Hi, we want a metal-cased digital micro servo to sell under our own brand, for the swashplate of 380 to 450 class model helicopters. Our customers fly hard, and they complain about stripped drives and a sloppy horn. We'd sell about 20,000 a year, built under contract. The maker does machining, plastics, sheet metal, electronics and gear cutting (hobs from module 0.3 up), and buys in castings, sintered and moulded metal, rubber, springs, heat treatment and plating. Our red and silver should show on the case, in a finish that can't peel.

At 7.4 V it needs 0.36 N m at stall and 60 degrees in 0.05 s, with 50 degrees of travel each way for pulses of 1 to 2 ms. In flight it holds about 1 kg on a 12.5 mm horn, 0.12 N m, for as long as needed. Free play at the horn must stay under 1 degree. A jammed link mustn't burn it out, and turning the horn too far by hand mustn't break anything. After a crash a dealer should be able to change stripped gears with hand tools. It's flown in dry weather, 0 to 40 °C, with constant vibration; it needn't be sealed.

The frame has an opening of 23.4 x 12.3 mm, with M2 screws on 28 x 7. Under the screws at the output end there's room for the lead, 7 wide and 4 deep; that end of the frame unscrews to let the servo in. The output axis sits 5.7 mm from the middle of the opening, toward the lead. You have 23 mm below the mounting face and 12 mm above it, spline included. Horns fit the usual 25-tooth, 5 mm spline with an M2.5 screw. The receiver gives 4.8 to 8.4 V through a three-way JR-type plug. Keep it under 23 g without the lead.

**Design reasoning**

**What the horn does to the servo**

At stall the link pulls with 0.36 / 0.0125 = 29 N; in work it is 10 N. The speed asks for 200 rpm at the output. The link acts near the end of the spline, 9.8 mm above the mounting face, so it tips the servo with 29 x 9.8 = 280 N mm. Across the 7 mm screw pitch that is 20 N a screw. A tab 1.1 thick, with a lever of 2.5 mm, then sees 20 x 2.5 / (6 x 1.1² / 6) = 41 MPa, which is little for 6061-T6. The tabs and the output's upper bearing belong in one piece, so that the larger of the two bearing loads crosses no seam.

**The widest motor that goes in**

A body of 23 x 12 leaves 0.2 mm at each end of the opening and 0.15 at each side. A 10 mm motor would stand inside closed walls, but at equal length it has (10/12)² = 69% of the section, and about that share of the torque: some 0.25 N m at the horn. A bought 12 mm coreless motor gives 3 mN m at stall and 33,000 rpm. Its can is 11.9 across and its bore 12, as wide as the body, so the bore breaks through both long sides. A window 3.2 wide there removes the strip that would be thinner than 0.22 mm. The brief asks for no seal, so the windows stay open.

**164 to 1 with 10.7 mm between motor and output**

Speed sets the ratio at about 33,000 / 200 = 165. Three stages would need 5.5 each, which is a 49-tooth wheel on a 9-tooth pinion. At module 0.3 that wheel is 14.7 mm across, wider than the body. At module 0.2 it fits, but the last mesh would carry 0.36 / 0.0049 = 73 N, and at the same face width the smaller teeth would raise its root stress by half.

Four stages fit: 9:35, 10:44, 9:27 and 10:32, or 164.3 to 1. The first and third gear share one pin at x = -0.6, and the second turns on another at x = -6, above the motor pinion. This folds the train back over the motor and puts the output at 5.7.

The torque then needs 0.36 / (0.003 x 164.3) = 73% efficiency. Greased steel gears should reach it, but there is little to spare.

**Hobbed where it is loaded, moulded where it is fine**

With module 0.3 throughout, the 44-tooth wheel would be 13.5 mm across, so the two fast stages have module 0.2. That is finer than the maker's hobs, and these gears are metal injection moulded in 42CrMo4 and hardened. They have 0.055 mm of backlash to take the scatter of sintering. At the output this comes to only about 0.1 degrees, because the slow stages divide it.

The slow stages are hobbed at module 0.3 and case-hardened in 16MnCr5, with only 0.016 and 0.012 mm of backlash. A hob can't run out against a larger wheel, so the second and third gear are each made as a wheel and a pinion. The pinion's end is turned down to stub teeth and pressed into a toothed hole.

The output gear is moulded in 16MnCr5 with its spline, stop peg and tang. Only its wheel is hobbed, and its journals are ground.

**Pins held at both ends**

The long pin takes about 80 N from the last mesh and 30 N from the third, both the same way. Standing free from the deck, a 1.2 mm pin would see (80 x 4.05 + 30 x 2.15) / 0.17 = 2,300 MPa. Held in the lid as well, with 69 N there at 1.55 mm from the last mesh, it sees 69 x 1.55 / 0.17 = 630 MPa, which hardened bearing steel carries. Both pins are pressed into the deck and slip into the lid.

The output runs in a 5 x 8 x 2 ball bearing under the boss and a 3 x 6 x 2 in the deck, 9 mm apart. If link and mesh push the same way, the upper one carries 41 + 58 = 99 N at stall. That is a lot for so thin a bearing.

**Feedback that doesn't rattle**

A 7 mm potentiometer stands under the output. A plain slotted coupling would need clearance, and that would show as play. An acetal spring ring, moulded with two jaws 0.91 apart, grips the 1.0 mm flats of both shafts instead.

A peg under the output wheel meets two rails on the deck at 90 degrees each way. That is 180 degrees in all, inside the potentiometer's 220-degree track. At stall torque the peg takes 0.36 / 0.0038 = 95 N.

**Three layers of aluminium**

Red and silver on one piece would need masking, so the case is split at heights of 8 and 19.2 mm and each layer is anodised whole: the middle red, the others clear. Die casting would suit the volume, but walls taper to about 0.2 mm beside the windows, and casting alloys take colour poorly. The layers are milled from 6061-T6, with round-ended rooms that a cutter can follow.

The middle layer and the lid hold the gear axes between them. The middle layer's pin seats and lower bearing seat are cut in one set-up from above; the lid's pin holes and upper bearing seat share one from below. Four M1.4 x 20 screws clamp the stack and hold 2.3 mm deep in the bottom case.

**Board, lead and a jammed link**

One FR4 board, 21.4 x 10.4, lies under the motor and is soldered straight to its tags. Silicone beds it on the motor's back and on two lips of the middle case, so vibration doesn't work the joints. Its parts have 1.6 mm down to a die-cut PET film on the floor. Three thin wires run to the potentiometer. The flat lead leaves through a moulded rubber grommet, which the closed case squeezes.

The winding has about 7.4 / 1.42 = 5.2 ohms, so a stall heats it with 1.42² x 5.2 = 10.5 W. The controller therefore cuts a stall back to 0.5 A within a second, which is 1.3 W. That current still gives 0.36 x 0.5 / 1.42 = 0.127 N m.

**Putting it together and opening it**

Pins and lower bearing are pressed into the deck. The motor, with its pinion bonded on, enters from below and is screwed from above. First, second and third gear drop on in that order, then the output with its upper bearing. The rails guide the lid for 2.9 mm; the bearing enters at 1.95 and the pins at 1.8 and 1.4, so the rails have the lid in line before it meets them. Potentiometer with key, grommet, board and bottom case follow from below, then the four screws.

For repair, the same four screws free the lid and the gears lift out in reverse. The board stays on the middle case.

**Against the brief**

- Stall torque: to be tested. It is 0.36 N m at 73% efficiency; poorer lubrication could bring it to about 0.32.
- Speed: missed as drawn. At the motor's free speed 60 degrees already take 0.050 s, and the start from rest and the gears' drag come on top. A lower ratio would cost torque, so it needs a more powerful motor, then a test; 23 - 20.1 = 2.9 mm is free below for a longer one.
- Travel: to be tested. The stops at 90 degrees and the potentiometer's track leave room for 50 each way; the scaling from pulse to angle has to be proved on finished boards.
- Holding 0.12 N m and surviving a jam: to be tested. At 0.5 A the torque is only about 6% over the target, and the controller's cut-back and the winding's temperature have still to be measured.
- Free play: to be tested. Tooth backlash adds up to 0.31 degrees, and with the bores' play the estimate is 0.55.
- Stripped drives: not shown. The last mesh carries 0.36 / 0.0048 = 75 N at stall, but a crash can bring more; root stresses have to be worked out for all four stages, and the train shock-tested.
- Turning by hand: to be tested. At stall torque the peg's root sees 95 x 1.0 / 0.39 = 240 MPa, but a hard twist can exceed that torque.
- Frame: to be tested at the lead, met otherwise. The body is 23 x 12, the grommet 5.8 wide and 1.5 proud, the holes on 28 x 7, the axis at 5.7. It takes 20.1 mm below the mounting face and 10.8 above. With the 0.2 mm gap at the body's end, 4.2 - 1.5 = 2.7 mm is left beyond the grommet, so a lead 1.1 thick can turn at an inner radius of 2.7 - 1.1 = 1.6. A 2.1 mm nose to support the lead would leave only 0.6, too little to turn in. The bend has still to be tried in the helicopter, and the lead without that support tested under vibration.
- Horn and plug: met for the 25 spline teeth, the M2.5 thread and the three-way plug. The spline is 4.9 mm across instead of 5, to let the upper bearing pass, so its fit has to be tried for slack on the usual horns.
- Supply of 4.8 to 8.4 V: to be tested on finished boards.
- Mass: met, about 20 g without the lead, against 23.
- Colours: met, by anodising.
- Dealer repair: met, by the way the spares are sold. The gears come pressed together, the output gear with its upper bearing. The motor pinion is bonded to its shaft, so for a stripped one the dealer buys the middle case complete with motor, pinion, potentiometer, board and lead, and swaps it with the four case screws; it costs far more than a gear. Its neutral is stored at the factory, with an output gear fitted midway between the stops, as otherwise the repaired servo could centre anywhere.
- Dry use at 0 to 40 °C: to be tested. The grease covers -40 to 130 °C, but winding and board have still to be measured while holding at 40 °C. Vibration is to be tested.
- Volume: 20,000 a year suits moulded gears and milled cases. Not costed.

The weak spots are the second stage, whose flanks come near the limit of through-hardened steel at stall; the upper bearing; the short pin's seat, only 0.95 mm deep and helped by retaining compound; and the open windows, which let dust in. Before release, the flank pressure has to be set against the moulded steel's hardness, with a wider face if it is too high. The upper bearing's static rating must exceed 99 N, or a thicker one go in. The pin's seat needs a pull-out test, and the windows a dust trial.

design.py (build123d, millimetres) builds the pieces and their assembly, and ends with product, the parts list, where each made piece names the folder of its shop programs. Its other words: bodies: what moves as one, the first standing still; joins: how the copies of a body hold; joints: a tree, each at 0 in the pose drawn; flexible: thin and springy; couples: gears, screws, belts and cables; cables: drawn only; order: each copy with the way it comes from, and how far; show: about six seconds of the product at work; part_of: the larger machine; yearly: how many are made in a year; spec: the ratings, loads, sizes and flows of such a product; drives: what moves each axis; tools: tool points with their payload.

FILE: design.py
"""Digital micro servo in a machined aluminium case: coreless motor, four steel spur stages, potentiometer feedback."""

import math
from collections import namedtuple

from build123d import *


# ---- Case. Heights (_Z) are measured from the underside of the servo.
BODY_L, BODY_W, CORNER_R, EDGE = 23, 12, 1, 0.3
LOWER_SEAM_Z, UPPER_SEAM_Z, TOP_Z = 8, 19.2, 26.5
BOSS_D, BOSS_Z, BOSS_STEP_D, BOSS_STEP_Z, SHAFT_HOLE_D = 9, 27.5, 9.4, 26.8, 5.4
TAB_SPAN, TAB_Z, TAB_T, TAB_EDGE = 31.6, 20.1, 1.1, 0.25
TAB_HOLE_D, TAB_PITCH_X, TAB_PITCH_Y, TAB_SLOT_W = 2.2, 28, 7, 2.2  # M2 screws of a micro servo bay, ISO 273 fine
WINDOW_W, WINDOW_LOW_Z, WINDOW_HIGH_Z = 3.2, 3.5, 18.1
WINDOW_END_Y = 5.8  # centre of the window's round inner end above the motor
SCREW_PITCH_X, SCREW_PITCH_Y, SCREW_RECESS_R = 20.6, 9.6, 1.3
WALL, FLOOR = 0.6, 0.7
LEAD_IN, SMALL_LEAD_IN, EDGE_BREAK = 0.3, 0.2, 0.1
ROOM_X, ROOM_R = (BODY_L - BODY_W) / 2, BODY_W / 2 - WALL  # the round-ended room in top and bottom case
SPIGOT_PLAY = 0.03  # a side, so that the spigot leaves the last hundredths to the short pin and the upper bearing
SPIGOT_R = ROOM_R - SPIGOT_PLAY
DECK_Z, RECESS_Z, CEILING_Z = 19.9, 18, 25
RECESS_R, RECESS_NECK_R = 3.8, 3.4  # round the first wheel and the lower bearing
NOSE_SEAT_Z = 18.9  # end of the bore that centres the motor
PINION_ROOM_D, PINION_ROOM_Z = 3, 19.15  # the deck bridges the motor pinion, clear of a long shaft and its end play
LAND_D = 2.4  # thrust faces round the pins
DECK_BOSS_D, DECK_BOSS_Z = 2.6, 19.4  # the long pin's seat, which stands up inside the first gear
LID_BOSS_D, LID_BOSS_Z = 2.8, 22.5  # for the short pin
# Two rails guide the lid before the pins reach it; their ends are the stops, 90 degrees each way
RAIL_X, RAIL_Y, RAIL_Z = -4.3, 4.45, 22.1
BAY_R, BAY_Z = 4.6, 9.8  # room for lead and wires under the potentiometer
LIP_START_X, LIP_END_Y = 0.5, 3.7  # two lips guide the bottom case and carry the board's far end

# ---- Screws: M1.4 x 0.3, cross-recessed pan head
SCREW_D, SCREW_LEAD, SCREW_CLEAR_D, SCREW_TAP_DRILL = 1.4, 0.3, 1.5, 1.1
HEAD_D, HEAD_H, CROSS_D, CROSS_W, CROSS_DEPTH = 2.3, 0.8, 1.6, 0.35, 0.65
LOW_HEAD_D, LOW_HEAD_H = 2, 0.5  # the motor's screws, under the second wheel
LOW_HEAD_RECESS_D, LOW_HEAD_Z = 2.2, 19.3
CASE_SCREW_L, MOTOR_SCREW_L, TAP_DEPTH, TAP_DRILL_DEPTH = 20, 3.5, 3, 3.8
SCREW_SEAT_Z = TOP_Z - HEAD_H

# ---- Motor
MOTOR_X, MOTOR_BORE, MOTOR_D, MOTOR_L, MOTOR_FACE_Z = -5, 12, 11.9, 13, 17.4
MOTOR_CAP_D, MOTOR_CAP_L = 11.8, 0.8
MOTOR_HEEL_D, MOTOR_HEEL_L = 10, 0.3  # the back of the brush cap, on which the board lies
MOTOR_NOSE_BORE, MOTOR_NOSE_D, MOTOR_NOSE_H = 3.5, 3.49, 0.5
MOTOR_SHAFT_D, MOTOR_SHAFT_FLAT, MOTOR_SHAFT_OUT, MOTOR_SHAFT_IN = 0.8, 0.65, 1.4, 11
MOTOR_SCREW_PITCH, MOTOR_THREAD_L = 6, 2.2
MOTOR_TAG_D, MOTOR_TAG_L, MOTOR_TAG_PITCH = 0.8, 1.4, 6.8
MOTOR_BACK_Z = MOTOR_FACE_Z - MOTOR_L - MOTOR_CAP_L - MOTOR_HEEL_L

# ---- Gear train, 164.3 : 1. Pinions have the profile shift; wheels have the same with the other sign, and the backlash comes off them.
# The two slow stages carry the load and set the play: they are hobbed and case-hardened, each pinion pressed into its wheel.
# The two fast stages and the spline are finer than the hob cuts, and are metal injection moulded. These stages run from 0.06 under
# to 0.07 over their centre distance, which takes the scatter of sintering
Stage = namedtuple("Stage", "module pinion wheel face shift dedendum backlash")
STAGES = [Stage(0.2, 9, 35, 0.6, 0.45, 1.4, 0.055), Stage(0.2, 10, 44, 0.7, 0.45, 1.4, 0.055),
          Stage(0.3, 9, 27, 1.1, 0.5, 1.25, 0.016), Stage(0.3, 10, 32, 2.3, 0.5, 1.25, 0.012)]
PRESSURE_ANGLE, PINION_ADDENDUM, ROOT_FILLET = 20, 1.4, 0.4  # degrees, and modules
CENTRES = [s.module * (s.pinion + s.wheel) / 2 for s in STAGES]
LONG_PIN_X = MOTOR_X + CENTRES[0]
SHORT_PIN_X = LONG_PIN_X - CENTRES[1]
OUTPUT_X = LONG_PIN_X + CENTRES[3]
GREASE = "lithium soap grease with PTFE on synthetic oil, NLGI 1, -40 to 130 C"  # 0.1 g on pins, bores, thrust faces and all teeth
# The pins are pressed into reamed seats in the deck and slip into the lid, where the long one is free to follow its hole
PIN_D, PIN_SEAT_D, LONG_PIN_L, SHORT_PIN_L = 1.2, 1.19, 8.5, 5
LONG_PIN_HOLE, LONG_PIN_HOLE_Z, SHORT_PIN_HOLE, SHORT_PIN_HOLE_Z = 1.22, 26.15, 1.21, 24.7
PIN_END_ROOM, END_PLAY, WHEEL_GAP = 0.05, 0.1, 0.2
LONG_PIN_Z, SHORT_PIN_Z = LONG_PIN_HOLE_Z - PIN_END_ROOM - LONG_PIN_L, PINION_ROOM_Z
# The gears' bores are too small for the grinder: they are reamed before hardening, which moves them by 0.1% or 0.001, and gauged after it
GEAR_BORE, GEAR_MOUTH_D = 1.21, 1.45
PINION_PRESS = 0.01  # on the pinion's stub teeth, which drive the wheel by their flanks
MOTOR_PINION_L, BOND_GAP = 0.8, 0.02  # driven by the shaft's flat and held by retaining compound
MOTOR_PINION_Z = MOTOR_FACE_Z + MOTOR_SHAFT_OUT - MOTOR_PINION_L
CUP_D, CUP_OUTSIDE_D = 2.9, 3.8  # the first gear's hub
FIRST_GEAR_Z, SECOND_GEAR_Z = 18.15, DECK_Z + WHEEL_GAP
THIRD_GEAR_Z = SECOND_GEAR_Z + STAGES[1].face + WHEEL_GAP
OUTPUT_WHEEL_Z = THIRD_GEAR_Z + STAGES[2].face + WHEEL_GAP
SHORT_LAND_Z, LONG_LAND_Z = 22.35, OUTPUT_WHEEL_Z + STAGES[3].face + END_PLAY  # in the lid
FIRST_GEAR_H = THIRD_GEAR_Z - FIRST_GEAR_Z
SECOND_PINION_L, THIRD_PINION_L = SHORT_LAND_Z - END_PLAY - SECOND_GEAR_Z, LONG_LAND_Z - END_PLAY - THIRD_GEAR_Z

# ---- Output gear and its ball bearings (MR85 and MR63, open)
Bearing = namedtuple("Bearing", "bore outside width ring")
UPPER_BEARING, LOWER_BEARING = Bearing(5, 8, 2, 0.4), Bearing(3, 6, 2, 0.4)
UPPER_BEARING_Z, LOWER_BEARING_Z = 24.95, 15.9
# The upper bearing stays on the output (k5) and slips in the lid (H7); the lower stays in the deck (N7) and the output slips in it (f6).
# Shoulders, not these fits, hold the output both ways.
BEARING_PRESS, BEARING_SLIP = 0.01, 0.01
UPPER_JOURNAL_D, UPPER_SEAT_D = UPPER_BEARING.bore + BEARING_PRESS / 2, UPPER_BEARING.outside + BEARING_SLIP
LOWER_JOURNAL_D, LOWER_SEAT_D = LOWER_BEARING.bore - BEARING_SLIP, LOWER_BEARING.outside - BEARING_PRESS
UPPER_SEAT_Z = UPPER_BEARING_Z + UPPER_BEARING.width + END_PLAY
RELIEF_D, RELIEF_H = 6.8, 0.12  # frees the upper bearing's inner ring
LEDGE_D, LEDGE_T = 5, 0.6  # under the lower bearing's outer ring
SPLINE_D, SPLINE_ROOT_D, SPLINE_TEETH, SPLINE_LAND = 4.9, 4.35, 25, 0.13  # 25T servo spline of 5; the upper bearing passes over it
SPLINE_TOP_Z, SPLINE_CHAMFER = 30.9, 0.35
HORN_THREAD_D, HORN_TAP_DRILL, HORN_MOUTH_D = 2.5, 2.05, 2.8  # M2.5 horn screw
HORN_THREAD_L, HORN_DRILL_DEPTH = 4.5, 6
HUB_D, SHOULDER_D = 3.4, 5.7
PEG_L, PEG_W, PEG_H, PEG_R = 1.2, 1.4, 1.8, 3.6  # its flat sides meet the ends of the rails
TANG_L = 2.1  # under the lower journal, with the flats of the potentiometer's shaft

# ---- Potentiometer, and the acetal spring ring whose two jaws grip its flats and the output's tang without play
KEY_D, KEY_WALL, KEY_H, KEY_JAW_W, KEY_FILLET, KEY_PINCH = 6.2, 0.8, 2.8, 1.3, 0.4, 0.09
KEY_ROOM_D, KEY_ROOM_Z, KEY_END_ROOM = 6.5, LOWER_BEARING_Z - LEDGE_T, 0.15
KEY_Z = KEY_ROOM_Z - KEY_END_ROOM - KEY_H
POT_POCKET, POT_W, POT_H, POT_FACE_Z = 7.1, 7, 3.2, 11.8
POT_CORNER_R, POT_ROUND_R = 1.6, 2.6  # one end is rounder, so that it fits its pocket one way only
POT_BUSH_D, POT_BUSH_H = 4.95, 0.4
POT_SHAFT_D, POT_FLATS, POT_SHAFT_IN, POT_SHAFT_OUT = 1.6, 1, 2.5, 1.9
POT_TAG_PITCH, POT_TAG_Y, POT_TAG_L = 1.4, 2.6, 1.2
POT_DEGREES = 220  # of its track

# ---- Board and its insulation
BOARD_R, BOARD_T, FILM_R, FILM_T = 5.2, 0.8, 5.2, 0.2
MOTOR_TAG_HOLE, LEAD_HOLE, POT_WIRE_HOLE = 1, 0.7, 0.5
LEAD_PAD_X, LEAD_PAD_PITCH, POT_PAD_Y = 5.7, 1.5, 3.5
BOARD_TOP_Z = MOTOR_BACK_Z
SHUNT_MILLIOHMS = 30

# ---- Grommet, lead and plug
NECK_W, NECK_H, FLANGE_W, FLANGE_H, FLANGE_L = 5, 2.8, 5.8, 3.3, 1.5
EAR_W, EAR_X = 7, 9.2
NECK_SQUEEZE, LEAD_WAY = 0.3, (3.3, 1.1)  # the closed case squeezes the neck onto the lead, which is bonded in
LEAD_Z, WIRE_D, POT_WIRE_D = LOWER_SEAM_Z - NECK_H / 2, 1.1, 0.6
LEAD_RUN = [(19.3, 6.5), (23, 6.7), (27, 7.2), (30, 7.2), (34, 6.8)]  # x, z
LOOP_X, LOOP_R, LOOP_Z = 45, 9, 5.5
PLUG_L, PLUG_W, PLUG_H, PLUG_PITCH, PLUG_KEY = 14, 7.9, 2.6, 2.54, 0.7  # JR servo plug
PLUG_X, CRIMP_DEPTH = 48, 2

CORNERS = [(i * SCREW_PITCH_X / 2, j * SCREW_PITCH_Y / 2) for i in (-1, 1) for j in (-1, 1)]
MOTOR_SCREWS = [(MOTOR_X, j * MOTOR_SCREW_PITCH / 2) for j in (-1, 1)]
MOTOR_TAGS = [(MOTOR_X, j * MOTOR_TAG_PITCH / 2) for j in (1, -1)]
STOP_X = OUTPUT_X - PEG_W / 2
# The board lies parts down, so its own y runs against the servo's.
LEAD_PADS = [(LEAD_PAD_X, -k * LEAD_PAD_PITCH) for k in (-1, 0, 1)]  # minus, plus, pulse
POT_PADS = [(OUTPUT_X + k * POT_TAG_PITCH, -POT_PAD_Y) for k in (-1, 0, 1)]  # 3.3 V, wiper, minus

UP = (Align.CENTER, Align.CENTER, Align.MIN)
DOWN = (Align.CENTER, Align.CENTER, Align.MAX)


def polar(radius, angle):
    return radius * math.cos(math.radians(angle)), radius * math.sin(math.radians(angle))


def ring_of(part, diameter, z):
    """The round edges of that diameter at that height."""
    return [e for e in part.edges().filter_by(GeomType.CIRCLE) if abs(2 * e.radius - diameter) < 1e-3 and abs(e.arc_center.Z - z) < 1e-3]


def gear_outline(module, teeth, shift, tip_d, dedendum, thinning):
    """Involute spur gear with filleted roots, one tooth on +x."""
    pressure, step = math.radians(PRESSURE_ANGLE), 360 / teeth
    pitch, tip = module * teeth / 2, tip_d / 2
    base, root = pitch * math.cos(pressure), pitch - module * (dedendum - shift)
    foot = root + module * ROOT_FILLET
    start = max(base + 0.005, foot)
    thickness = module * (math.pi / 2 + 2 * shift * math.tan(pressure)) - thinning

    def involute(r):
        angle = math.acos(base / r)
        return math.tan(angle) - angle

    def half(r):
        return math.degrees(thickness / (2 * pitch) + involute(pitch) - involute(r))

    with BuildLine(mode=Mode.PRIVATE) as tooth:
        for side in (-1, 1):
            flank = Spline(*[polar(r, side * half(r)) for r in (start + (tip - start) * (k / 6) ** 2 for k in range(7))])
            if start > foot:
                flank = Line(polar(foot, side * half(start)), flank @ 0)
            inward = (flank % 0).rotate(Axis.Z, side * 90)
            centre = flank @ 0 + inward * (foot ** 2 - root ** 2) / (2 * (root - inward.dot(flank @ 0)))
            root_start = abs(math.degrees(math.atan2(centre.Y, centre.X)))
            TangentArc(flank @ 0, polar(root, side * root_start), tangent=-(flank % 0))
        ThreePointArc(polar(tip, -half(tip)), (tip, 0), polar(tip, half(tip)))
        ThreePointArc(*[polar(root, angle) for angle in (root_start, step / 2, step - root_start)])
    with BuildSketch() as outline:
        make_face([edge.rotate(Axis.Z, k * step) for edge in tooth.edges() for k in range(teeth)])
    return outline.sketch


def pinion_tip_d(stage):
    return stage.module * (stage.pinion + 2 * PINION_ADDENDUM)


def wheel_tip_d(stage):
    return stage.module * (stage.wheel + 2 * (1 - stage.shift))


def stub_d(stage):
    """The end of a hobbed pinion is turned down to stub teeth, which are pressed into its wheel."""
    return stage.module * (stage.pinion + 1) + PINION_PRESS


def pilot_d(stage):
    """The hole in that wheel before it is broached."""
    return stage.module * (stage.pinion - 1)


def pinion_outline(stage):
    return gear_outline(stage.module, stage.pinion, stage.shift, pinion_tip_d(stage), stage.dedendum, 0)


def wheel_outline(stage):
    return gear_outline(stage.module, stage.wheel, -stage.shift, wheel_tip_d(stage), stage.dedendum, stage.backlash)


def toothed_hole(stage):
    """Takes the stub teeth of that stage's pinion."""
    pinion = pinion_outline(stage)
    with BuildSketch() as hole:
        add(pinion)
        Circle((stub_d(stage) - PINION_PRESS) / 2, mode=Mode.INTERSECT)
        Circle(pilot_d(stage) / 2, mode=Mode.ADD)
    return hole.sketch


def flatted_hole(stock=0):
    """Takes the motor's shaft."""
    with BuildSketch() as hole:
        Circle((MOTOR_SHAFT_D + BOND_GAP) / 2 - stock)
        with Locations((MOTOR_SHAFT_FLAT - (MOTOR_SHAFT_D - BOND_GAP) / 2 - stock, 0)):
            Rectangle(MOTOR_SHAFT_D, MOTOR_SHAFT_D, align=(Align.MIN, Align.CENTER), mode=Mode.SUBTRACT)
    return hole.sketch


def potentiometer_outline(width):
    with BuildSketch() as outline:
        Rectangle(width, width)
        fillet(outline.vertices().group_by(Axis.X)[-1], POT_ROUND_R)
        fillet(outline.vertices().group_by(Axis.X)[0], POT_CORNER_R)
    return outline.sketch


def spline_outline():
    """Straight-sided serrations with a land at tip and root."""
    step, tip, root = 360 / SPLINE_TEETH, SPLINE_D / 2, SPLINE_ROOT_D / 2
    land = math.degrees(SPLINE_LAND / SPLINE_D)
    tooth = [(root, land - step / 2), (tip, -land), (tip, land), (root, step / 2 - land)]
    with BuildSketch() as outline:
        Polygon(*[polar(r, k * step + a) for k in range(SPLINE_TEETH) for r, a in tooth], align=None)
    return outline.sketch


def make_top_case():
    """Gear cover with the mounting tabs and the upper bearing's boss; origin on the upper seam."""
    def level(z):
        return Plane.XY.offset(z - UPPER_SEAM_Z)

    with BuildPart() as case:
        with BuildSketch(level(TAB_Z)):
            RectangleRounded(TAB_SPAN, BODY_W, CORNER_R)
        extrude(amount=TAB_T)
        chamfer(case.edges().group_by(Axis.Z)[-1], TAB_EDGE)
        with BuildSketch(level(TAB_Z)):
            with GridLocations(TAB_SPAN, 0, 2, 1):
                SlotCenterToCenter(TAB_SPAN - TAB_PITCH_X, TAB_SLOT_W)
        extrude(amount=TAB_T, mode=Mode.SUBTRACT)
        with Locations(level(TAB_Z + TAB_T)), GridLocations(TAB_PITCH_X, TAB_PITCH_Y, 2, 2):
            CounterSinkHole(TAB_HOLE_D / 2, TAB_HOLE_D / 2 + EDGE_BREAK, counter_sink_angle=90)
        with BuildSketch():
            RectangleRounded(BODY_L, BODY_W, CORNER_R)
        extrude(amount=TOP_Z - UPPER_SEAM_Z)
        chamfer(case.edges().group_by(Axis.Z)[-1], EDGE)
        with Locations(level(TOP_Z)), Locations((OUTPUT_X, 0)):
            Cylinder(BOSS_STEP_D / 2, BOSS_STEP_Z - TOP_Z, align=UP)
            Cylinder(BOSS_D / 2, BOSS_Z - TOP_Z, align=UP)
        chamfer(case.edges().group_by(Axis.Z)[-1], EDGE)
        with BuildSketch(level(SCREW_SEAT_Z)):  # open corner recesses for the screw heads
            with GridLocations(BODY_L, BODY_W, 2, 2):
                RectangleRounded(BODY_L - SCREW_PITCH_X + 2 * SCREW_RECESS_R, BODY_W - SCREW_PITCH_Y + 2 * SCREW_RECESS_R, SCREW_RECESS_R)
        extrude(amount=HEAD_H, mode=Mode.SUBTRACT)
        with BuildSketch():  # gear room
            SlotCenterToCenter(2 * ROOM_X, 2 * ROOM_R)
        extrude(amount=CEILING_Z - UPPER_SEAM_Z, mode=Mode.SUBTRACT)
        chamfer(case.faces().sort_by(Axis.Z)[0].inner_wires()[0].edges(), LEAD_IN)
        with Locations(level(LID_BOSS_Z)), Locations((SHORT_PIN_X, 0)):
            Cylinder(LID_BOSS_D / 2, CEILING_Z - LID_BOSS_Z, align=UP)
        for x, land, hole, floor in ((LONG_PIN_X, LONG_LAND_Z, LONG_PIN_HOLE, LONG_PIN_HOLE_Z), (SHORT_PIN_X, SHORT_LAND_Z, SHORT_PIN_HOLE, SHORT_PIN_HOLE_Z)):
            with Locations(level(land)), Locations((x, 0)):
                Cylinder(LAND_D / 2, CEILING_Z - land, align=UP)
                Cylinder(hole / 2, floor - land, align=UP, mode=Mode.SUBTRACT)
            chamfer(ring_of(case, hole, land - UPPER_SEAM_Z), LEAD_IN)
        with Locations((OUTPUT_X, 0)):
            Cylinder(UPPER_SEAT_D / 2, UPPER_SEAT_Z - UPPER_SEAM_Z, align=UP, mode=Mode.SUBTRACT)
            Cylinder(RELIEF_D / 2, UPPER_SEAT_Z + RELIEF_H - UPPER_SEAM_Z, align=UP, mode=Mode.SUBTRACT)
            Hole(SHAFT_HOLE_D / 2)
        chamfer(ring_of(case, UPPER_SEAT_D, CEILING_Z - UPPER_SEAM_Z), LEAD_IN)
        with Locations(*CORNERS):
            Hole(SCREW_CLEAR_D / 2)
    return case.part


def make_middle_case():
    """Carries motor, potentiometer, board, lower bearing, gear pins and stops; origin on the lower seam."""
    def level(z):
        return Plane.XY.offset(z - LOWER_SEAM_Z)

    pocket = level(BAY_Z) * Pos(OUTPUT_X, 0) * potentiometer_outline(POT_POCKET)
    with BuildPart() as case:
        with BuildSketch():
            RectangleRounded(BODY_L, BODY_W, CORNER_R)
        extrude(amount=UPPER_SEAM_Z - LOWER_SEAM_Z)
        with BuildSketch(level(BOARD_TOP_Z)):  # spigots into bottom and top case
            SlotCenterToCenter(2 * ROOM_X, 2 * SPIGOT_R)
        extrude(amount=RAIL_Z - BOARD_TOP_Z)
        chamfer(case.edges().group_by(Axis.Z)[0] + case.edges().group_by(Axis.Z)[-1], LEAD_IN)
        with BuildSketch():  # of the lower spigot, two lips stay
            with Locations((LIP_START_X, 0)):
                Rectangle(BODY_L, BODY_W, align=(Align.MAX, Align.CENTER))
            Rectangle(BODY_L, 2 * LIP_END_Y)
        extrude(amount=BOARD_TOP_Z - LOWER_SEAM_Z, mode=Mode.SUBTRACT)
        with BuildSketch(level(DECK_Z)):  # above the deck, two rails stay
            Rectangle(BODY_L, BODY_W)
            with Locations(((RAIL_X + STOP_X) / 2, 0)):
                Rectangle(STOP_X - RAIL_X, BODY_W, mode=Mode.SUBTRACT)
            with Locations(((SHORT_PIN_X + LONG_PIN_X) / 2, 0)):
                SlotCenterToCenter(CENTRES[1], 2 * RAIL_Y)
            Rectangle(BODY_L, 2 * RECESS_NECK_R)
        extrude(amount=RAIL_Z - DECK_Z, mode=Mode.SUBTRACT)

        with BuildSketch(level(RECESS_Z)):
            with Locations((LONG_PIN_X, 0)):
                Circle(RECESS_R)
            with Locations(((LONG_PIN_X + OUTPUT_X) / 2, 0)):
                SlotCenterToCenter(CENTRES[3], 2 * RECESS_NECK_R)
        extrude(amount=DECK_Z - RECESS_Z, mode=Mode.SUBTRACT)
        for x, diameter, foot, top in ((LONG_PIN_X, DECK_BOSS_D, RECESS_Z, DECK_BOSS_Z), (SHORT_PIN_X, LAND_D, DECK_Z, SECOND_GEAR_Z)):
            with Locations(level(top)), Locations((x, 0)):
                Cylinder(diameter / 2, top - foot, align=DOWN)
                Cylinder(PIN_SEAT_D / 2, top - MOTOR_FACE_Z, align=DOWN, mode=Mode.SUBTRACT)
            chamfer(ring_of(case, PIN_SEAT_D, top - LOWER_SEAM_Z), EDGE_BREAK)
        with Locations(level(RECESS_Z)), Locations((OUTPUT_X, 0)):
            CounterBoreHole(LEDGE_D / 2, LOWER_SEAT_D / 2, RECESS_Z - LOWER_BEARING_Z)
        chamfer(ring_of(case, LOWER_SEAT_D, RECESS_Z - LOWER_SEAM_Z), LEAD_IN)

        with BuildSketch(level(WINDOW_HIGH_Z)):  # a window in each long side
            with Locations((MOTOR_X, WINDOW_END_Y + 1), (MOTOR_X, -WINDOW_END_Y - 1)):
                SlotCenterToCenter(2, WINDOW_W, rotation=90)
        extrude(amount=LOWER_SEAM_Z - WINDOW_HIGH_Z, mode=Mode.SUBTRACT)
        with Locations((MOTOR_X, 0)):
            Cylinder(MOTOR_BORE / 2, MOTOR_FACE_Z - LOWER_SEAM_Z, align=UP, mode=Mode.SUBTRACT)
            Cylinder(MOTOR_NOSE_BORE / 2, NOSE_SEAT_Z - LOWER_SEAM_Z, align=UP, mode=Mode.SUBTRACT)
            Cylinder(PINION_ROOM_D / 2, PINION_ROOM_Z - LOWER_SEAM_Z, align=UP, mode=Mode.SUBTRACT)
        with BuildSketch(level(BAY_Z)):
            with Locations(((MOTOR_X + ROOM_X) / 2, 0)):
                SlotCenterToCenter(ROOM_X - MOTOR_X, 2 * BAY_R)
        extrude(amount=BOARD_TOP_Z - BAY_Z, mode=Mode.SUBTRACT)
        extrude(pocket, amount=POT_FACE_Z - BAY_Z, mode=Mode.SUBTRACT)
        chamfer(case.faces().filter_by(Plane.XY).sort_by_distance(level(BAY_Z).origin)[0].inner_wires()[0].edges(), LEAD_IN)
        with Locations((OUTPUT_X, 0)):
            Cylinder(KEY_ROOM_D / 2, KEY_ROOM_Z - LOWER_SEAM_Z, align=UP, mode=Mode.SUBTRACT)
        with Locations(*CORNERS):
            Hole(SCREW_CLEAR_D / 2)
        with Locations(level(DECK_Z)), Locations(*MOTOR_SCREWS):
            CounterBoreHole(SCREW_CLEAR_D / 2, LOW_HEAD_RECESS_D / 2, DECK_Z - LOW_HEAD_Z)
    return case.part


def make_bottom_case():
    """Tub over the board, tapped for the case screws; origin on its underside."""
    seam = Plane.XY.offset(LOWER_SEAM_Z)
    with BuildPart() as case:
        with BuildSketch():
            RectangleRounded(BODY_L, BODY_W, CORNER_R)
        extrude(amount=LOWER_SEAM_Z)
        chamfer(case.edges().group_by(Axis.Z)[0], EDGE)
        with BuildSketch(seam):
            SlotCenterToCenter(2 * ROOM_X, 2 * ROOM_R)
        extrude(amount=FLOOR - LOWER_SEAM_Z, mode=Mode.SUBTRACT)
        chamfer(case.faces().sort_by(Axis.Z)[-1].inner_wires()[0].edges(), LEAD_IN)
        with Locations((MOTOR_X, 0, WINDOW_LOW_Z)):
            Box(WINDOW_W, BODY_L, LOWER_SEAM_Z, align=UP, mode=Mode.SUBTRACT)
            Cylinder(MOTOR_BORE / 2, LOWER_SEAM_Z, align=UP, mode=Mode.SUBTRACT)
        with Locations((BODY_L / 2, 0, LOWER_SEAM_Z)):  # notch for the grommet
            Box(BODY_W / 2, NECK_W, NECK_H, align=DOWN, mode=Mode.SUBTRACT)
        with Locations(seam), Locations(*CORNERS):
            CounterBoreHole(SCREW_TAP_DRILL / 2, SCREW_D / 2, TAP_DEPTH, TAP_DRILL_DEPTH)
    return case.part


def make_motor_pinion(stock=0):
    """As moulded it has stock on top and in the hole."""
    outline, hole = pinion_outline(STAGES[0]), flatted_hole(stock)
    with BuildPart() as pinion:
        extrude(outline, amount=MOTOR_PINION_L + stock)
        extrude(hole, amount=MOTOR_PINION_L + stock, mode=Mode.SUBTRACT)
    return pinion.part


def make_first_gear(bore=GEAR_BORE, stock=0):
    """Wheel, cupped hub and the second stage's pinion in one; origin on the wheel's underside. As moulded it has grinding stock on top."""
    wheel, pinion = wheel_outline(STAGES[0]), pinion_outline(STAGES[1])
    cup = DECK_BOSS_Z - FIRST_GEAR_Z
    with BuildPart() as gear:
        extrude(wheel, amount=STAGES[0].face)
        Cylinder(CUP_OUTSIDE_D / 2, DECK_Z - FIRST_GEAR_Z, align=UP)
        extrude(pinion, amount=FIRST_GEAR_H + stock)
        Cylinder(CUP_D / 2, cup, align=UP, mode=Mode.SUBTRACT)
        with Locations(-Plane.XY.offset(cup)):
            CounterSinkHole(bore / 2, GEAR_MOUTH_D / 2, counter_sink_angle=90)
    return gear.part


def make_second_gear(stock=0, cored=0):
    """The second stage's wheel. As moulded it has grinding stock on top, and a round hole, cored so wide, in place of the toothed one."""
    wheel, hole = wheel_outline(STAGES[1]), toothed_hole(STAGES[2])
    with BuildPart() as gear:
        extrude(wheel, amount=STAGES[1].face + stock)
        if cored:
            Hole(cored / 2)
        else:
            extrude(hole, amount=STAGES[1].face, mode=Mode.SUBTRACT)
    return gear.part


def make_third_gear():
    """The third stage's wheel."""
    wheel, hole = wheel_outline(STAGES[2]), toothed_hole(STAGES[3])
    with BuildPart() as gear:
        extrude(wheel, amount=STAGES[2].face)
        with BuildSketch(Plane.XZ):  # lead-in on the teeth
            with Locations((wheel_tip_d(STAGES[2]) / 2, 0)):
                RegularPolygon(EDGE_BREAK, 4)
        revolve(axis=Axis.Z, mode=Mode.SUBTRACT)
        extrude(hole, amount=STAGES[2].face, mode=Mode.SUBTRACT)
    return gear.part


def hobbed_pinion(stage, length, stub_length):
    """Runs on its pin, and carries a wheel on its stub teeth, up to their shoulder."""
    outline, stub, tip = pinion_outline(stage), stub_d(stage) / 2, pinion_tip_d(stage) / 2
    with BuildPart() as pinion:
        extrude(outline, amount=length)
        with BuildSketch(Plane.XZ):
            Polygon((stub - EDGE_BREAK, 0), (tip + 1, 0), (tip + 1, stub_length), (stub, stub_length), (stub, EDGE_BREAK), align=None)
            with Locations((tip, length)):  # lead-in on the teeth
                RegularPolygon(EDGE_BREAK, 4)
        revolve(axis=Axis.Z, mode=Mode.SUBTRACT)
        with Locations(-Plane.XY):
            CounterSinkHole(GEAR_BORE / 2, GEAR_MOUTH_D / 2, counter_sink_angle=90)
    return pinion.part


def make_second_pinion():
    return hobbed_pinion(STAGES[2], SECOND_PINION_L, STAGES[1].face)


def make_third_pinion():
    return hobbed_pinion(STAGES[3], THIRD_PINION_L, STAGES[2].face)


def make_output_gear(stock=0, cored=0):
    """Spline, journals, last wheel, stop peg and tang in one; origin on the wheel's underside.
    As moulded it has stock on journals, shoulders and the spline's end, a plain disc for the hob, and a hole cored so deep in place of the thread."""
    low, wheel_top = LOWER_BEARING_Z - OUTPUT_WHEEL_Z, STAGES[3].face
    seat, top = UPPER_BEARING_Z - OUTPUT_WHEEL_Z, SPLINE_TOP_Z - OUTPUT_WHEEL_Z
    foot, neck = low + LOWER_BEARING.width - stock, seat + UPPER_BEARING.width + SMALL_LEAD_IN
    upper, lower = UPPER_JOURNAL_D / 2 + stock, LOWER_JOURNAL_D / 2 + stock
    wheel, spline = wheel_outline(STAGES[3]), Pos(0, 0, neck) * spline_outline()
    with BuildPart() as gear:
        extrude(spline, amount=top + stock - neck)
        with BuildSketch(Plane.XZ):
            Polygon((0, low), (lower - LEAD_IN - stock, low), (lower, low + LEAD_IN + stock), (lower, foot), (HUB_D / 2, foot), (HUB_D / 2, wheel_top),
                    (SHOULDER_D / 2, wheel_top), (SHOULDER_D / 2, seat + stock), (upper, seat + stock), (upper, neck), (0, neck), align=None)
        revolve(axis=Axis.Z)
        if cored:
            Cylinder(wheel_tip_d(STAGES[3]) / 2, wheel_top, align=UP)
        else:
            extrude(wheel, amount=wheel_top)
        with BuildSketch(Plane.XZ):  # lead-ins for the horn and on the teeth
            with Locations((SPLINE_D / 2, top + stock)):
                RegularPolygon(SPLINE_CHAMFER + stock, 4)
            with Locations((wheel_tip_d(STAGES[3]) / 2, 0)):
                RegularPolygon(EDGE_BREAK, 4)
        revolve(axis=Axis.Z, mode=Mode.SUBTRACT)
        with BuildSketch():
            with Locations((PEG_R, 0)):
                RectangleRounded(PEG_L, PEG_W, EDGE_BREAK)
        extrude(amount=-PEG_H)
        with BuildSketch(Plane.XY.offset(low)):
            Circle(POT_SHAFT_D / 2)
            Rectangle(2 * POT_SHAFT_D, POT_FLATS, mode=Mode.INTERSECT)
        extrude(amount=-TANG_L)
        chamfer(gear.edges().group_by(Axis.Z)[0], SMALL_LEAD_IN)
        with Locations((0, 0, top + stock)):
            if cored:
                Hole(HORN_TAP_DRILL / 2 - 0.1, cored)
            else:
                CounterBoreHole(HORN_TAP_DRILL / 2, HORN_THREAD_D / 2, HORN_THREAD_L, HORN_DRILL_DEPTH)
                CounterSinkHole(HORN_THREAD_D / 2, HORN_MOUTH_D / 2, HORN_THREAD_L, 90)
    return gear.part


def make_potentiometer_key():
    """A ring that springs oval, by 1.2% of strain, as its two jaws go over the flats; either way up."""
    gap = POT_FLATS - KEY_PINCH
    with BuildPart() as key:
        with BuildSketch() as ring:
            Circle(KEY_D / 2)
            Circle(KEY_D / 2 - KEY_WALL, mode=Mode.SUBTRACT)
            Rectangle(KEY_JAW_W, KEY_D - KEY_WALL)
            fillet(ring.vertices().filter_by_position(Axis.X, -KEY_JAW_W, KEY_JAW_W), KEY_FILLET)
            Rectangle(KEY_JAW_W, gap, mode=Mode.SUBTRACT)
        extrude(amount=KEY_H)
        chamfer(key.edges().filter_by(Axis.X).filter_by_position(Axis.Y, -gap, gap), LEAD_IN)
        chamfer(ring_of(key, KEY_D, 0) + ring_of(key, KEY_D, KEY_H), SMALL_LEAD_IN)
    return key.part


def make_grommet():
    """Origin where the lead passes the case's end face."""
    inside = EAR_X - BODY_L / 2
    with BuildPart() as grommet:
        with BuildSketch():  # ears behind the round wall, and the neck in the notch
            with Locations((inside, 0)):
                Rectangle(-inside, EAR_W, align=(Align.MIN, Align.CENTER))
            with Locations((ROOM_X - BODY_L / 2, 0)):
                Circle(SPIGOT_R, mode=Mode.INTERSECT)
            Rectangle(-inside, NECK_W, align=(Align.MAX, Align.CENTER))
        extrude(amount=(NECK_H + NECK_SQUEEZE) / 2, both=True)
        with BuildSketch(Plane.YZ):
            RectangleRounded(FLANGE_W, FLANGE_H, 0.5)
        extrude(amount=FLANGE_L)
        fillet(grommet.faces().sort_by(Axis.X)[-1].edges(), 0.25)
        with BuildSketch(Plane.YZ):
            SlotOverall(*LEAD_WAY)
        extrude(amount=BODY_W, both=True, mode=Mode.SUBTRACT)
    return grommet.part


def make_control_board():
    with BuildPart() as board:
        with BuildSketch():
            SlotCenterToCenter(2 * ROOM_X, 2 * BOARD_R)
        extrude(amount=BOARD_T)
        for places, diameter in ((MOTOR_TAGS, MOTOR_TAG_HOLE), (LEAD_PADS, LEAD_HOLE), (POT_PADS, POT_WIRE_HOLE)):
            with Locations(*places):
                Hole(diameter / 2)
    return board.part


def make_insulating_film():
    with BuildPart() as film:
        with BuildSketch():
            SlotCenterToCenter(2 * ROOM_X, 2 * FILM_R)
        extrude(amount=FILM_T)
    return film.part


def make_motor_can():
    """Origin on the front face, as for the motor's cap and shaft."""
    with BuildPart() as can:
        Cylinder(MOTOR_D / 2, MOTOR_L, align=DOWN)
        fillet(can.edges().group_by(Axis.Z)[-1], EDGE)
        Cylinder(MOTOR_NOSE_D / 2, MOTOR_NOSE_H, align=UP)
        chamfer(can.edges().group_by(Axis.Z)[-1], SMALL_LEAD_IN)
        Hole(MOTOR_SHAFT_D / 2 + 0.02, MOTOR_SHAFT_IN + END_PLAY)
        Cylinder(MOTOR_SHAFT_D / 2 + 0.02, MOTOR_NOSE_H, align=UP, mode=Mode.SUBTRACT)
        with GridLocations(0, MOTOR_SCREW_PITCH, 1, 2):
            Hole(SCREW_D / 2, MOTOR_THREAD_L)
    return can.part


def make_motor_cap():
    with BuildPart() as cap:
        with Locations((0, 0, -MOTOR_L)):
            Cylinder(MOTOR_CAP_D / 2, MOTOR_CAP_L, align=DOWN)
        chamfer(cap.edges().group_by(Axis.Z)[0], SMALL_LEAD_IN)
        with Locations((0, 0, MOTOR_BACK_Z - MOTOR_FACE_Z)):
            Cylinder(MOTOR_HEEL_D / 2, MOTOR_HEEL_L, align=UP)
    return cap.part


def make_motor_tag():
    with BuildPart() as tag:
        Cylinder(MOTOR_TAG_D / 2, MOTOR_TAG_L, align=DOWN)
        chamfer(tag.edges().group_by(Axis.Z)[0], SMALL_LEAD_IN)
    return tag.part


def make_motor_shaft():
    with BuildPart() as shaft:
        with Locations((0, 0, -MOTOR_SHAFT_IN)):
            Cylinder(MOTOR_SHAFT_D / 2, MOTOR_SHAFT_IN + MOTOR_SHAFT_OUT, align=UP)
        chamfer(shaft.edges().group_by(Axis.Z)[-1], EDGE_BREAK)
        with Locations((MOTOR_SHAFT_FLAT - MOTOR_SHAFT_D / 2, 0, MOTOR_SHAFT_OUT)):  # the flat's end is the pinion's shoulder
            Box(MOTOR_SHAFT_D, MOTOR_SHAFT_D, MOTOR_PINION_L, align=(Align.MIN, Align.CENTER, Align.MAX), mode=Mode.SUBTRACT)
    return shaft.part


def make_potentiometer_body():
    """Origin on the face that seats in the pocket."""
    outline = potentiometer_outline(POT_W)
    with BuildPart() as body:
        extrude(outline, amount=-POT_H)
        chamfer(body.edges().group_by(Axis.Z)[-1], SMALL_LEAD_IN)
        Cylinder(POT_BUSH_D / 2, POT_BUSH_H, align=UP)
        chamfer(body.edges().group_by(Axis.Z)[-1], SMALL_LEAD_IN)
        with Locations((0, 0, POT_BUSH_H)):
            Hole(POT_SHAFT_D / 2 + 0.02, POT_BUSH_H + POT_SHAFT_IN + END_PLAY)
    return body.part


def make_potentiometer_tag():
    with BuildPart() as tag:
        Box(0.7, 0.25, POT_TAG_L, align=DOWN)
    return tag.part


def make_potentiometer_shaft():
    with BuildPart() as shaft:
        with Locations((0, 0, -POT_SHAFT_IN)):
            Cylinder(POT_SHAFT_D / 2, POT_SHAFT_IN + POT_SHAFT_OUT, align=UP)
        with Locations((0, 0, POT_BUSH_H)), GridLocations(0, POT_FLATS + 1, 1, 2):
            Box(2 * POT_SHAFT_D, 1, POT_SHAFT_OUT, align=UP, mode=Mode.SUBTRACT)
        chamfer(shaft.edges().group_by(Axis.Z)[-1], EDGE_BREAK)
    return shaft.part


def make_inner_ring(bearing):
    with BuildPart() as ring:
        Cylinder(bearing.bore / 2 + bearing.ring, bearing.width, align=UP)
        Hole(bearing.bore / 2)
    return ring.part


def make_outer_ring(bearing):
    """With the band of balls and cage that it carries."""
    with BuildPart() as ring:
        Cylinder(bearing.outside / 2, bearing.width, align=UP)
        chamfer(ring.edges().filter_by(GeomType.CIRCLE), 0.1)
        Hole(bearing.outside / 2 - bearing.ring)
        with Locations((0, 0, bearing.width / 2)):
            Cylinder(bearing.outside / 2 - bearing.ring, bearing.width - 0.6)
        Hole(bearing.bore / 2 + bearing.ring + 0.02)
    return ring.part


def make_gear_pin(length):
    with BuildPart() as pin:
        Cylinder(PIN_D / 2, length, align=UP)
        chamfer(pin.edges().filter_by(GeomType.CIRCLE), EDGE_BREAK)
    return pin.part


def make_screw(length, head_d, head_h):
    with BuildPart() as screw:
        Cylinder(head_d / 2, head_h, align=UP)
        fillet(screw.edges().group_by(Axis.Z)[-1], head_h / 2)
        Cylinder(SCREW_D / 2, length, align=DOWN)
        chamfer(screw.edges().group_by(Axis.Z)[0], SMALL_LEAD_IN)
        for plane in (Plane.XZ, Plane.YZ):
            with BuildSketch(plane):
                Polygon((-CROSS_D / 2, head_h), (-CROSS_W / 2 - 0.1, head_h - CROSS_DEPTH), (CROSS_W / 2 + 0.1, head_h - CROSS_DEPTH), (CROSS_D / 2, head_h), align=None)
            extrude(amount=CROSS_W / 2, both=True, mode=Mode.SUBTRACT)
    return screw.part


def make_plug():
    """Three sockets for 0.64 pins, keyed by two chamfers; the wires enter at x = 0."""
    with BuildPart() as plug:
        Box(PLUG_L, PLUG_W, PLUG_H, align=(Align.MIN, Align.CENTER, Align.MIN))
        chamfer(plug.edges().filter_by(Axis.X).group_by(Axis.Z)[-1], PLUG_KEY)
        for x, size, depth in ((PLUG_L, 1, -6), (0, 1.6, CRIMP_DEPTH)):
            with BuildSketch(Plane.YZ.offset(x)):
                with Locations((0, PLUG_H / 2)), GridLocations(PLUG_PITCH, 0, 3, 1):
                    Rectangle(size, size)
            extrude(amount=depth, mode=Mode.SUBTRACT)
        with Locations((PLUG_L / 2, 0, PLUG_H)), GridLocations(0, PLUG_PITCH, 1, 3):  # latch windows
            Box(3.5, 1.2, 0.4, align=DOWN, mode=Mode.SUBTRACT)
    return plug.part


def pinion_angle(stage, wheel_angle, toward):
    """How a pinion is turned to mesh with its wheel, from which it lies in the direction `toward`."""
    return toward + 180 - 180 / stage.pinion - (wheel_angle - toward) * stage.wheel / stage.pinion


def lead_wire(k):
    """Wire k (-1, 0, 1) of the flat lead: from its pad through the grommet, and round a loose loop to the plug."""
    y = k * WIRE_D
    way = [((LEAD_PAD_X, k * LEAD_PAD_PITCH, BOARD_TOP_Z), (0, 0, 1)), ((EAR_X, y, LEAD_Z), (1, 0, 0)), ((BODY_L / 2 + FLANGE_L, y, LEAD_Z), (1, 0, 0))]
    heights = [LEAD_Z, *(z for _, z in LEAD_RUN), LEAD_Z - 1]
    way += [((x, y, z), (8, 0, after - before)) for (x, z), before, after in zip(LEAD_RUN, heights, heights[2:])]
    for turn in range(0, 360, 45):
        x_loop, y_loop = polar(LOOP_R + y, 90 - turn)
        z = LOOP_Z + (PLUG_H / 2 - LOOP_Z) * turn / 315
        way.append(((LOOP_X + x_loop, y_loop - LOOP_R, z), (*polar(1, -turn), -0.08)))
    way += [((x, k * PLUG_PITCH, PLUG_H / 2), (1, 0, 0)) for x in (PLUG_X, PLUG_X + CRIMP_DEPTH)]
    return [["case", point, direction] for point, direction in way]


def potentiometer_wire(k):
    x = OUTPUT_X + k * POT_TAG_PITCH
    return [["case", (x, POT_TAG_Y, POT_FACE_Z - POT_H - POT_TAG_L), (0, 0, -1)], ["case", (x, POT_PAD_Y, BOARD_TOP_Z), (0, 0, -1)]]

THIRD_ANGLE = pinion_angle(STAGES[3], 0, 180)
SECOND_ANGLE = pinion_angle(STAGES[2], THIRD_ANGLE, 180)
FIRST_ANGLE = pinion_angle(STAGES[1], SECOND_ANGLE, 0)
MOTOR_ANGLE = pinion_angle(STAGES[0], FIRST_ANGLE, 180)

if __name__ == "__main__":
    case_screw, motor_screw = make_screw(CASE_SCREW_L, HEAD_D, HEAD_H), make_screw(MOTOR_SCREW_L, LOW_HEAD_D, LOW_HEAD_H)
    motor_tag, potentiometer_tag = make_motor_tag(), make_potentiometer_tag()
    assembly = Compound(children=[
        Location((0, 0, 0)) * make_bottom_case(),  # Bottom case-1
        Location((0, 0, LOWER_SEAM_Z)) * make_middle_case(),  # Middle case-1
        Location((0, 0, UPPER_SEAM_Z)) * make_top_case(),  # Top case-1
        *[Location((x, y, SCREW_SEAT_Z), (0, 0, 20)) * case_screw for x, y in CORNERS],  # Case screw
        Location((MOTOR_X, 0, MOTOR_FACE_Z)) * make_motor_can(),  # Motor can-1
        Location((MOTOR_X, 0, MOTOR_FACE_Z)) * make_motor_cap(),  # Motor cap-1
        *[Location((x, y, MOTOR_BACK_Z)) * motor_tag for x, y in MOTOR_TAGS],  # Motor tag
        Location((MOTOR_X, 0, MOTOR_FACE_Z), (0, 0, MOTOR_ANGLE)) * make_motor_shaft(),  # Motor shaft-1
        *[Location((x, y, LOW_HEAD_Z)) * motor_screw for x, y in MOTOR_SCREWS],  # Motor screw
        Location((MOTOR_X, 0, MOTOR_PINION_Z), (0, 0, MOTOR_ANGLE)) * make_motor_pinion(),  # Motor pinion-1
        Location((LONG_PIN_X, 0, LONG_PIN_Z)) * make_gear_pin(LONG_PIN_L),  # Long pin-1
        Location((SHORT_PIN_X, 0, SHORT_PIN_Z)) * make_gear_pin(SHORT_PIN_L),  # Short pin-1
        Location((LONG_PIN_X, 0, FIRST_GEAR_Z), (0, 0, FIRST_ANGLE)) * make_first_gear(),  # First gear-1
        Location((SHORT_PIN_X, 0, SECOND_GEAR_Z), (0, 0, SECOND_ANGLE)) * make_second_gear(),  # Second gear-1
        Location((SHORT_PIN_X, 0, SECOND_GEAR_Z), (0, 0, SECOND_ANGLE)) * make_second_pinion(),  # Second pinion-1
        Location((LONG_PIN_X, 0, THIRD_GEAR_Z), (0, 0, THIRD_ANGLE)) * make_third_gear(),  # Third gear-1
        Location((LONG_PIN_X, 0, THIRD_GEAR_Z), (0, 0, THIRD_ANGLE)) * make_third_pinion(),  # Third pinion-1
        Location((OUTPUT_X, 0, OUTPUT_WHEEL_Z)) * make_output_gear(),  # Output gear-1
        Location((OUTPUT_X, 0, UPPER_BEARING_Z)) * make_inner_ring(UPPER_BEARING),  # Upper bearing inner ring-1
        Location((OUTPUT_X, 0, UPPER_BEARING_Z)) * make_outer_ring(UPPER_BEARING),  # Upper bearing outer ring-1
        Location((OUTPUT_X, 0, LOWER_BEARING_Z)) * make_inner_ring(LOWER_BEARING),  # Lower bearing inner ring-1
        Location((OUTPUT_X, 0, LOWER_BEARING_Z)) * make_outer_ring(LOWER_BEARING),  # Lower bearing outer ring-1
        Location((OUTPUT_X, 0, POT_FACE_Z)) * make_potentiometer_body(),  # Potentiometer body-1
        *[Location((x, POT_TAG_Y, POT_FACE_Z - POT_H)) * potentiometer_tag for x, _ in POT_PADS],  # Potentiometer tag
        Location((OUTPUT_X, 0, POT_FACE_Z)) * make_potentiometer_shaft(),  # Potentiometer shaft-1
        Location((OUTPUT_X, 0, KEY_Z)) * make_potentiometer_key(),  # Potentiometer key-1
        Location((0, 0, BOARD_TOP_Z), (180, 0, 0)) * make_control_board(),  # Control board-1
        Location((0, 0, FLOOR)) * make_insulating_film(),  # Insulating film-1
        Location((BODY_L / 2, 0, LEAD_Z)) * make_grommet(),  # Grommet-1
        Location((PLUG_X, 0, 0)) * make_plug(),  # Plug-1
    ])

MOTOR = "coreless motor 12 x 14, flatted shaft 0.8, 7.4 V, 33000 rpm, 3 mN m and 1.4 A at stall"
POTENTIOMETER = f"servo potentiometer 7 x 7, 5k linear, {POT_DEGREES} degrees, flatted shaft 1.6"
MR85, MR63 = "ball bearing MR85 5 x 8 x 2", "ball bearing MR63 3 x 6 x 2"
ALUMINIUM, GEAR_STEEL, CASE_STEEL = "aluminium 6061-T6", "alloy steel 42CrMo4", "case-hardening steel 16MnCr5"
SILVER = "#e4e7ea anodised aluminium"
MOTOR_PARTS = ["Motor can-1", "Motor cap-1", "Motor tag-1", "Motor tag-2", "Motor shaft-1"]
POTENTIOMETER_PARTS = ["Potentiometer body-1", "Potentiometer tag-1", "Potentiometer tag-2", "Potentiometer tag-3", "Potentiometer shaft-1"]
TRAVEL = 50  # degrees each way, for pulses of 1 to 2 ms
STALL_TORQUE = 0.36  # N m at 7.4 V
STALL_AMPS, HOLDING_AMPS, FAULT_AMPS = 1.42, 0.5, 4  # in the motor: for a moment, for good, and what only a short draws
ABOVE, BELOW = [0, 0, 1], [0, 0, -1]


def screw_entry(length, head_d, head_h, grams):
    return {"bought": f"cross-recessed pan head screw M1.4 x {length}, head {head_d} x {head_h}, with thread-locking patch",
            "material": "stainless steel 304", "finish": "#7d7975 steel", "grams": grams,
            "threads": [{"male": True, "d": SCREW_D, "pitch": SCREW_LEAD, "from": [0, 0, 0], "to": [0, 0, -length]}]}


def tapped(places, z, depth):
    return [{"male": False, "d": SCREW_D, "pitch": SCREW_LEAD, "from": [x, y, z], "to": [x, y, z - depth]} for x, y in places]


def hinge(name, x, z):
    return {"name": name, "type": "hinge", "on": "case", "moves": name, "at": [x, 0, z], "axis": [0, 0, 1]}


def mesh(stage, fast, slow, pinion, wheel):
    return {"follows": fast, "drive": slow, "ratio": -stage.wheel / stage.pinion, "between": [pinion, wheel]}


product = {
    "name": "Digital micro servo with metal case",
    "yearly": 20000,
    "part_of": "model helicopter",
    "pieces": {
        "Top case": {"folder": "top_case", "material": ALUMINIUM, "finish": SILVER},
        "Middle case": {"folder": "middle_case", "material": ALUMINIUM, "finish": "#d5141e anodised aluminium"},
        "Bottom case": {"folder": "bottom_case", "material": ALUMINIUM, "finish": SILVER, "threads": tapped(CORNERS, LOWER_SEAM_Z, TAP_DEPTH)},
        "Motor pinion": {"folder": "motor_pinion", "material": GEAR_STEEL, "finish": "blackened steel"},
        "First gear": {"folder": "first_gear", "material": GEAR_STEEL, "finish": "blackened steel"},
        "Second gear": {"folder": "second_gear", "material": GEAR_STEEL, "finish": "blackened steel"},
        "Second pinion": {"folder": "second_pinion", "material": CASE_STEEL, "finish": "blackened steel"},
        "Third gear": {"folder": "third_gear", "material": CASE_STEEL, "finish": "blackened steel"},
        "Third pinion": {"folder": "third_pinion", "material": CASE_STEEL, "finish": "blackened steel"},
        "Output gear": {"folder": "output_gear", "material": CASE_STEEL, "finish": "#6a6a66 steel"},
        "Potentiometer key": {"folder": "potentiometer_key", "material": "acetal (POM)", "finish": "white plastic", "flexible": True},
        "Control board": {"folder": "control_board", "material": "FR4", "finish": "green"},
        "Insulating film": {"folder": "insulating_film", "material": "PET", "finish": "amber plastic"},
        "Grommet": {"folder": "grommet", "material": "rubber NBR", "finish": "black rubber"},
        # Magnet and winding count as part of the can, and balls and cage as part of each outer ring
        "Motor can": {"bought": MOTOR, "material": "steel, nickel plated", "finish": "nickel", "grams": 6.1,
                      "threads": tapped([(0, y) for _, y in MOTOR_SCREWS], 0, MOTOR_THREAD_L)},
        "Motor cap": {"bought": MOTOR, "material": "PBT-GF30", "finish": "black plastic", "grams": 0.15},
        "Motor tag": {"bought": MOTOR, "material": "brass", "finish": "brass", "grams": 0.007},
        "Motor shaft": {"bought": MOTOR, "material": "stainless steel", "finish": "steel", "grams": 0.05},
        "Potentiometer body": {"bought": POTENTIOMETER, "material": "PBT-GF30", "finish": "black plastic", "grams": 0.3},
        "Potentiometer tag": {"bought": POTENTIOMETER, "material": "brass", "finish": "brass", "grams": 0.002},
        "Potentiometer shaft": {"bought": POTENTIOMETER, "material": "brass", "finish": "brass", "grams": 0.07},
        "Upper bearing inner ring": {"bought": MR85, "material": "bearing steel 100Cr6", "finish": "steel", "grams": 0.09},
        "Upper bearing outer ring": {"bought": MR85, "material": "bearing steel 100Cr6", "finish": "steel", "grams": 0.17},
        "Lower bearing inner ring": {"bought": MR63, "material": "bearing steel 100Cr6", "finish": "steel", "grams": 0.06},
        "Lower bearing outer ring": {"bought": MR63, "material": "bearing steel 100Cr6", "finish": "steel", "grams": 0.14},
        "Long pin": {"bought": f"hardened ground pin {PIN_D} +-0.001 x {LONG_PIN_L}", "material": "bearing steel 100Cr6", "finish": "steel", "grams": 0.07},
        "Short pin": {"bought": f"hardened ground pin {PIN_D} +-0.001 x {SHORT_PIN_L}", "material": "bearing steel 100Cr6", "finish": "steel", "grams": 0.044},
        "Case screw": screw_entry(CASE_SCREW_L, HEAD_D, HEAD_H, 0.25),
        "Motor screw": screw_entry(MOTOR_SCREW_L, LOW_HEAD_D, LOW_HEAD_H, 0.05),
        # The lead itself, about 1 g, is drawn under cables and not weighed
        "Plug": {"bought": "JR servo plug, 3 sockets at 2.54, 3 A, crimped on its flat lead", "material": "PA6", "finish": "black plastic", "grams": 0.4},
    },
    "bodies": {
        "case": ["Middle case-1"],
        "output": ["Output gear-1", "Upper bearing inner ring-1", "Lower bearing inner ring-1", "Potentiometer key-1", "Potentiometer shaft-1"],
        "third gear": ["Third gear-1", "Third pinion-1"],
        "second gear": ["Second gear-1", "Second pinion-1"],
        "first gear": ["First gear-1"],
        "rotor": ["Motor shaft-1", "Motor pinion-1"],
    },
    "joins": [
        ["Motor pinion-1", "Motor shaft-1", "glue"],  # retaining compound; the flat carries the torque
        ["Second pinion-1", "Second gear-1", "press"],
        ["Third pinion-1", "Third gear-1", "press"],
        ["Long pin-1", "Middle case-1", "press"],
        ["Short pin-1", "Middle case-1", "press"],  # with retaining compound, since its short seat is open over the motor pinion
        ["Lower bearing outer ring-1", "Middle case-1", "press"],
        ["Upper bearing inner ring-1", "Output gear-1", "press"],
        ["Potentiometer key-1", "Potentiometer shaft-1", "clamp"],  # its spring jaws are closer than the flats that they grip
        ["Potentiometer key-1", "Output gear-1", "clamp"],
        ["Potentiometer body-1", "Middle case-1", "glue"],
        # Electronics-grade silicone beds the board on the motor's back and on both lips, so that the solder joints carry no load
        ["Control board-1", "Motor cap-1", "glue"],
        ["Control board-1", "Middle case-1", "glue"],
        ["Control board-1", "Motor tag-1", "solder"],
        ["Control board-1", "Motor tag-2", "solder"],
        ["Insulating film-1", "Bottom case-1", "glue"],  # self-adhesive
    ],
    "joints": [
        {**hinge("output", OUTPUT_X, UPPER_BEARING_Z), "range": [-TRAVEL, TRAVEL]},
        hinge("third gear", LONG_PIN_X, THIRD_GEAR_Z),
        hinge("second gear", SHORT_PIN_X, SECOND_GEAR_Z),
        hinge("first gear", LONG_PIN_X, FIRST_GEAR_Z),
        hinge("rotor", MOTOR_X, MOTOR_FACE_Z),
    ],
    "couples": [
        mesh(STAGES[3], "third gear", "output", "Third pinion-1", "Output gear-1"),
        mesh(STAGES[2], "second gear", "third gear", "Second pinion-1", "Third gear-1"),
        mesh(STAGES[1], "first gear", "second gear", "First gear-1", "Second gear-1"),
        mesh(STAGES[0], "rotor", "first gear", "Motor pinion-1", "First gear-1"),
    ],
    # 3 mN m x 164.3 x 73% (greased) = 0.36 N m at stall, a third of it in work; 33000 rpm / 164.3 = 60 degrees in 0.05 s.
    # Backlash and the play of the bores come to 0.55 degrees at the output.
    "drives": [{"joint": "output", "by": ["Motor can-1", "Motor shaft-1"], "rated": 0.12, "peak": STALL_TORQUE, "speed": 1200, "brake": False}],
    # The payload hangs on a horn of 12.5, which is an accessory; the tool point is the horn's seat
    "tools": [{"on": "Output gear-1", "at": [OUTPUT_X, 0, SPLINE_TOP_Z], "payload_kg": 1}],
    # Supply: 4.8 to 8.4 V (7.4 nominal) from the receiver, 1.65 A at most, by the plug (3 A) and the red and brown wires (0.13 mm2) to J1.
    # 3.3 V: regulator U2 on the board, 10 mA, for the controller U1, the gates of the low sides and level shifters, and the potentiometer.
    # Motor: H-bridge Q1 to Q4 (5 A); the motor's two tags are soldered into the board at M1. Its heat leaves by the deck and the case.
    # Potentiometer: three wires to RV1; its wiper goes to the 12-bit converter of U1.
    # Command: the yellow wire, through R1 to U1. There is no brake and no stop button: without supply there is no torque.
    # Stall: U1 reads the motor's current at the shunt R6. Its program holds it to 1.42 A, cuts that back to 0.5 A within a second, and switches a short off.
    "cables": [
        *[{"d": WIRE_D, "finish": finish, "through": lead_wire(k)} for k, finish in ((-1, "#6b3a30 plastic"), (0, "#dd2f1c plastic"), (1, "#f5a81e plastic"))],
        *[{"d": POT_WIRE_D, "finish": finish, "through": potentiometer_wire(k)} for k, finish in ((-1, "red plastic"), (0, "white plastic"), (1, "black plastic"))],
    ],
    "order": [
        {"put": ["Middle case-1"]},
        # The press sets the pins to their height, with an anvil in the motor's bore under the deck
        {"put": ["Long pin-1", "Short pin-1"], "from": ABOVE, "travel": 8},
        {"put": ["Lower bearing outer ring-1", "Lower bearing inner ring-1"], "from": ABOVE, "travel": 10},
        # The pinion is bonded with the shaft pushed in and a feeler on the nose, which keeps it clear where the shaft is short
        {"group": "motor", "steps": [{"put": MOTOR_PARTS}, {"put": ["Motor pinion-1"], "from": ABOVE, "travel": 5}]},
        {"put": ["@motor"], "from": BELOW, "travel": 20},
        {"put": ["Motor screw-1", "Motor screw-2"], "from": ABOVE, "travel": 10},
        # GREASE goes on both pins and the thrust faces, and on the teeth of each gear as it is put in
        {"put": ["First gear-1"], "from": ABOVE, "travel": 10},
        {"group": "second", "steps": [{"put": ["Second gear-1"]}, {"put": ["Second pinion-1"], "from": ABOVE, "travel": 3}]},
        {"put": ["@second"], "from": ABOVE, "travel": 10},
        {"group": "third", "steps": [{"put": ["Third gear-1"]}, {"put": ["Third pinion-1"], "from": ABOVE, "travel": 3}]},
        {"put": ["@third"], "from": ABOVE, "travel": 10},
        {"group": "shaft", "steps": [{"put": ["Output gear-1"]}, {"put": ["Upper bearing outer ring-1", "Upper bearing inner ring-1"], "from": ABOVE, "travel": 8}]},
        {"put": ["@shaft"], "from": ABOVE, "travel": 14},
        {"put": ["Top case-1"], "from": ABOVE, "travel": 14},
        # With the output midway between its stops, the tang turns the free key into line, and the push seats the potentiometer on its shoulder
        {"group": "sensor", "steps": [{"put": POTENTIOMETER_PARTS}, {"put": ["Potentiometer key-1"], "from": ABOVE, "travel": 5}]},
        {"put": ["@sensor"], "from": BELOW, "travel": 20},
        {"put": ["Grommet-1"], "from": BELOW, "travel": 10},
        # The board comes with its program; at its first start with motor and potentiometer it stores the reading as neutral
        # A spare middle case has that first start at the factory too, with an output gear fitted midway between the stops
        {"put": ["Control board-1"], "from": BELOW, "travel": 6},
        {"group": "tub", "steps": [{"put": ["Bottom case-1"]}, {"put": ["Insulating film-1"], "from": ABOVE, "travel": 10}]},
        {"put": ["@tub"], "from": BELOW, "travel": 12},
        {"put": [f"Case screw-{k}" for k in (1, 2, 3, 4)], "from": ABOVE, "travel": 28},
        # The plug comes crimped on the lead, which is threaded through the grommet and soldered before the board goes in
        {"put": ["Plug-1"], "from": ABOVE, "travel": 35},
    ],
    "show": [
        {"move": {"output": TRAVEL}, "seconds": 1.2},
        {"move": {"output": -TRAVEL}, "seconds": 2},
        {"move": {"output": 20}, "seconds": 1},
        {"move": {"output": -20}, "seconds": 0.8},
        {"move": {"output": 0}, "seconds": 1},
    ],
    "spec": {
        "grams": 20,
        "size": [None, None, SPLINE_TOP_Z],
        "volts": 7.4,
        "lubricant": GREASE,
        "mates": [["Output gear-1", "M2.5"]],
        "loads": [{"joint": "output", "newton_metres": STALL_TORQUE},
                  {"on": "Output gear-1", "newtons": 29, "way": [0, 1, 0], "at": [OUTPUT_X, 0, SPLINE_TOP_Z - 1]}],  # the link's pull on a 12.5 horn at stall
    },
}
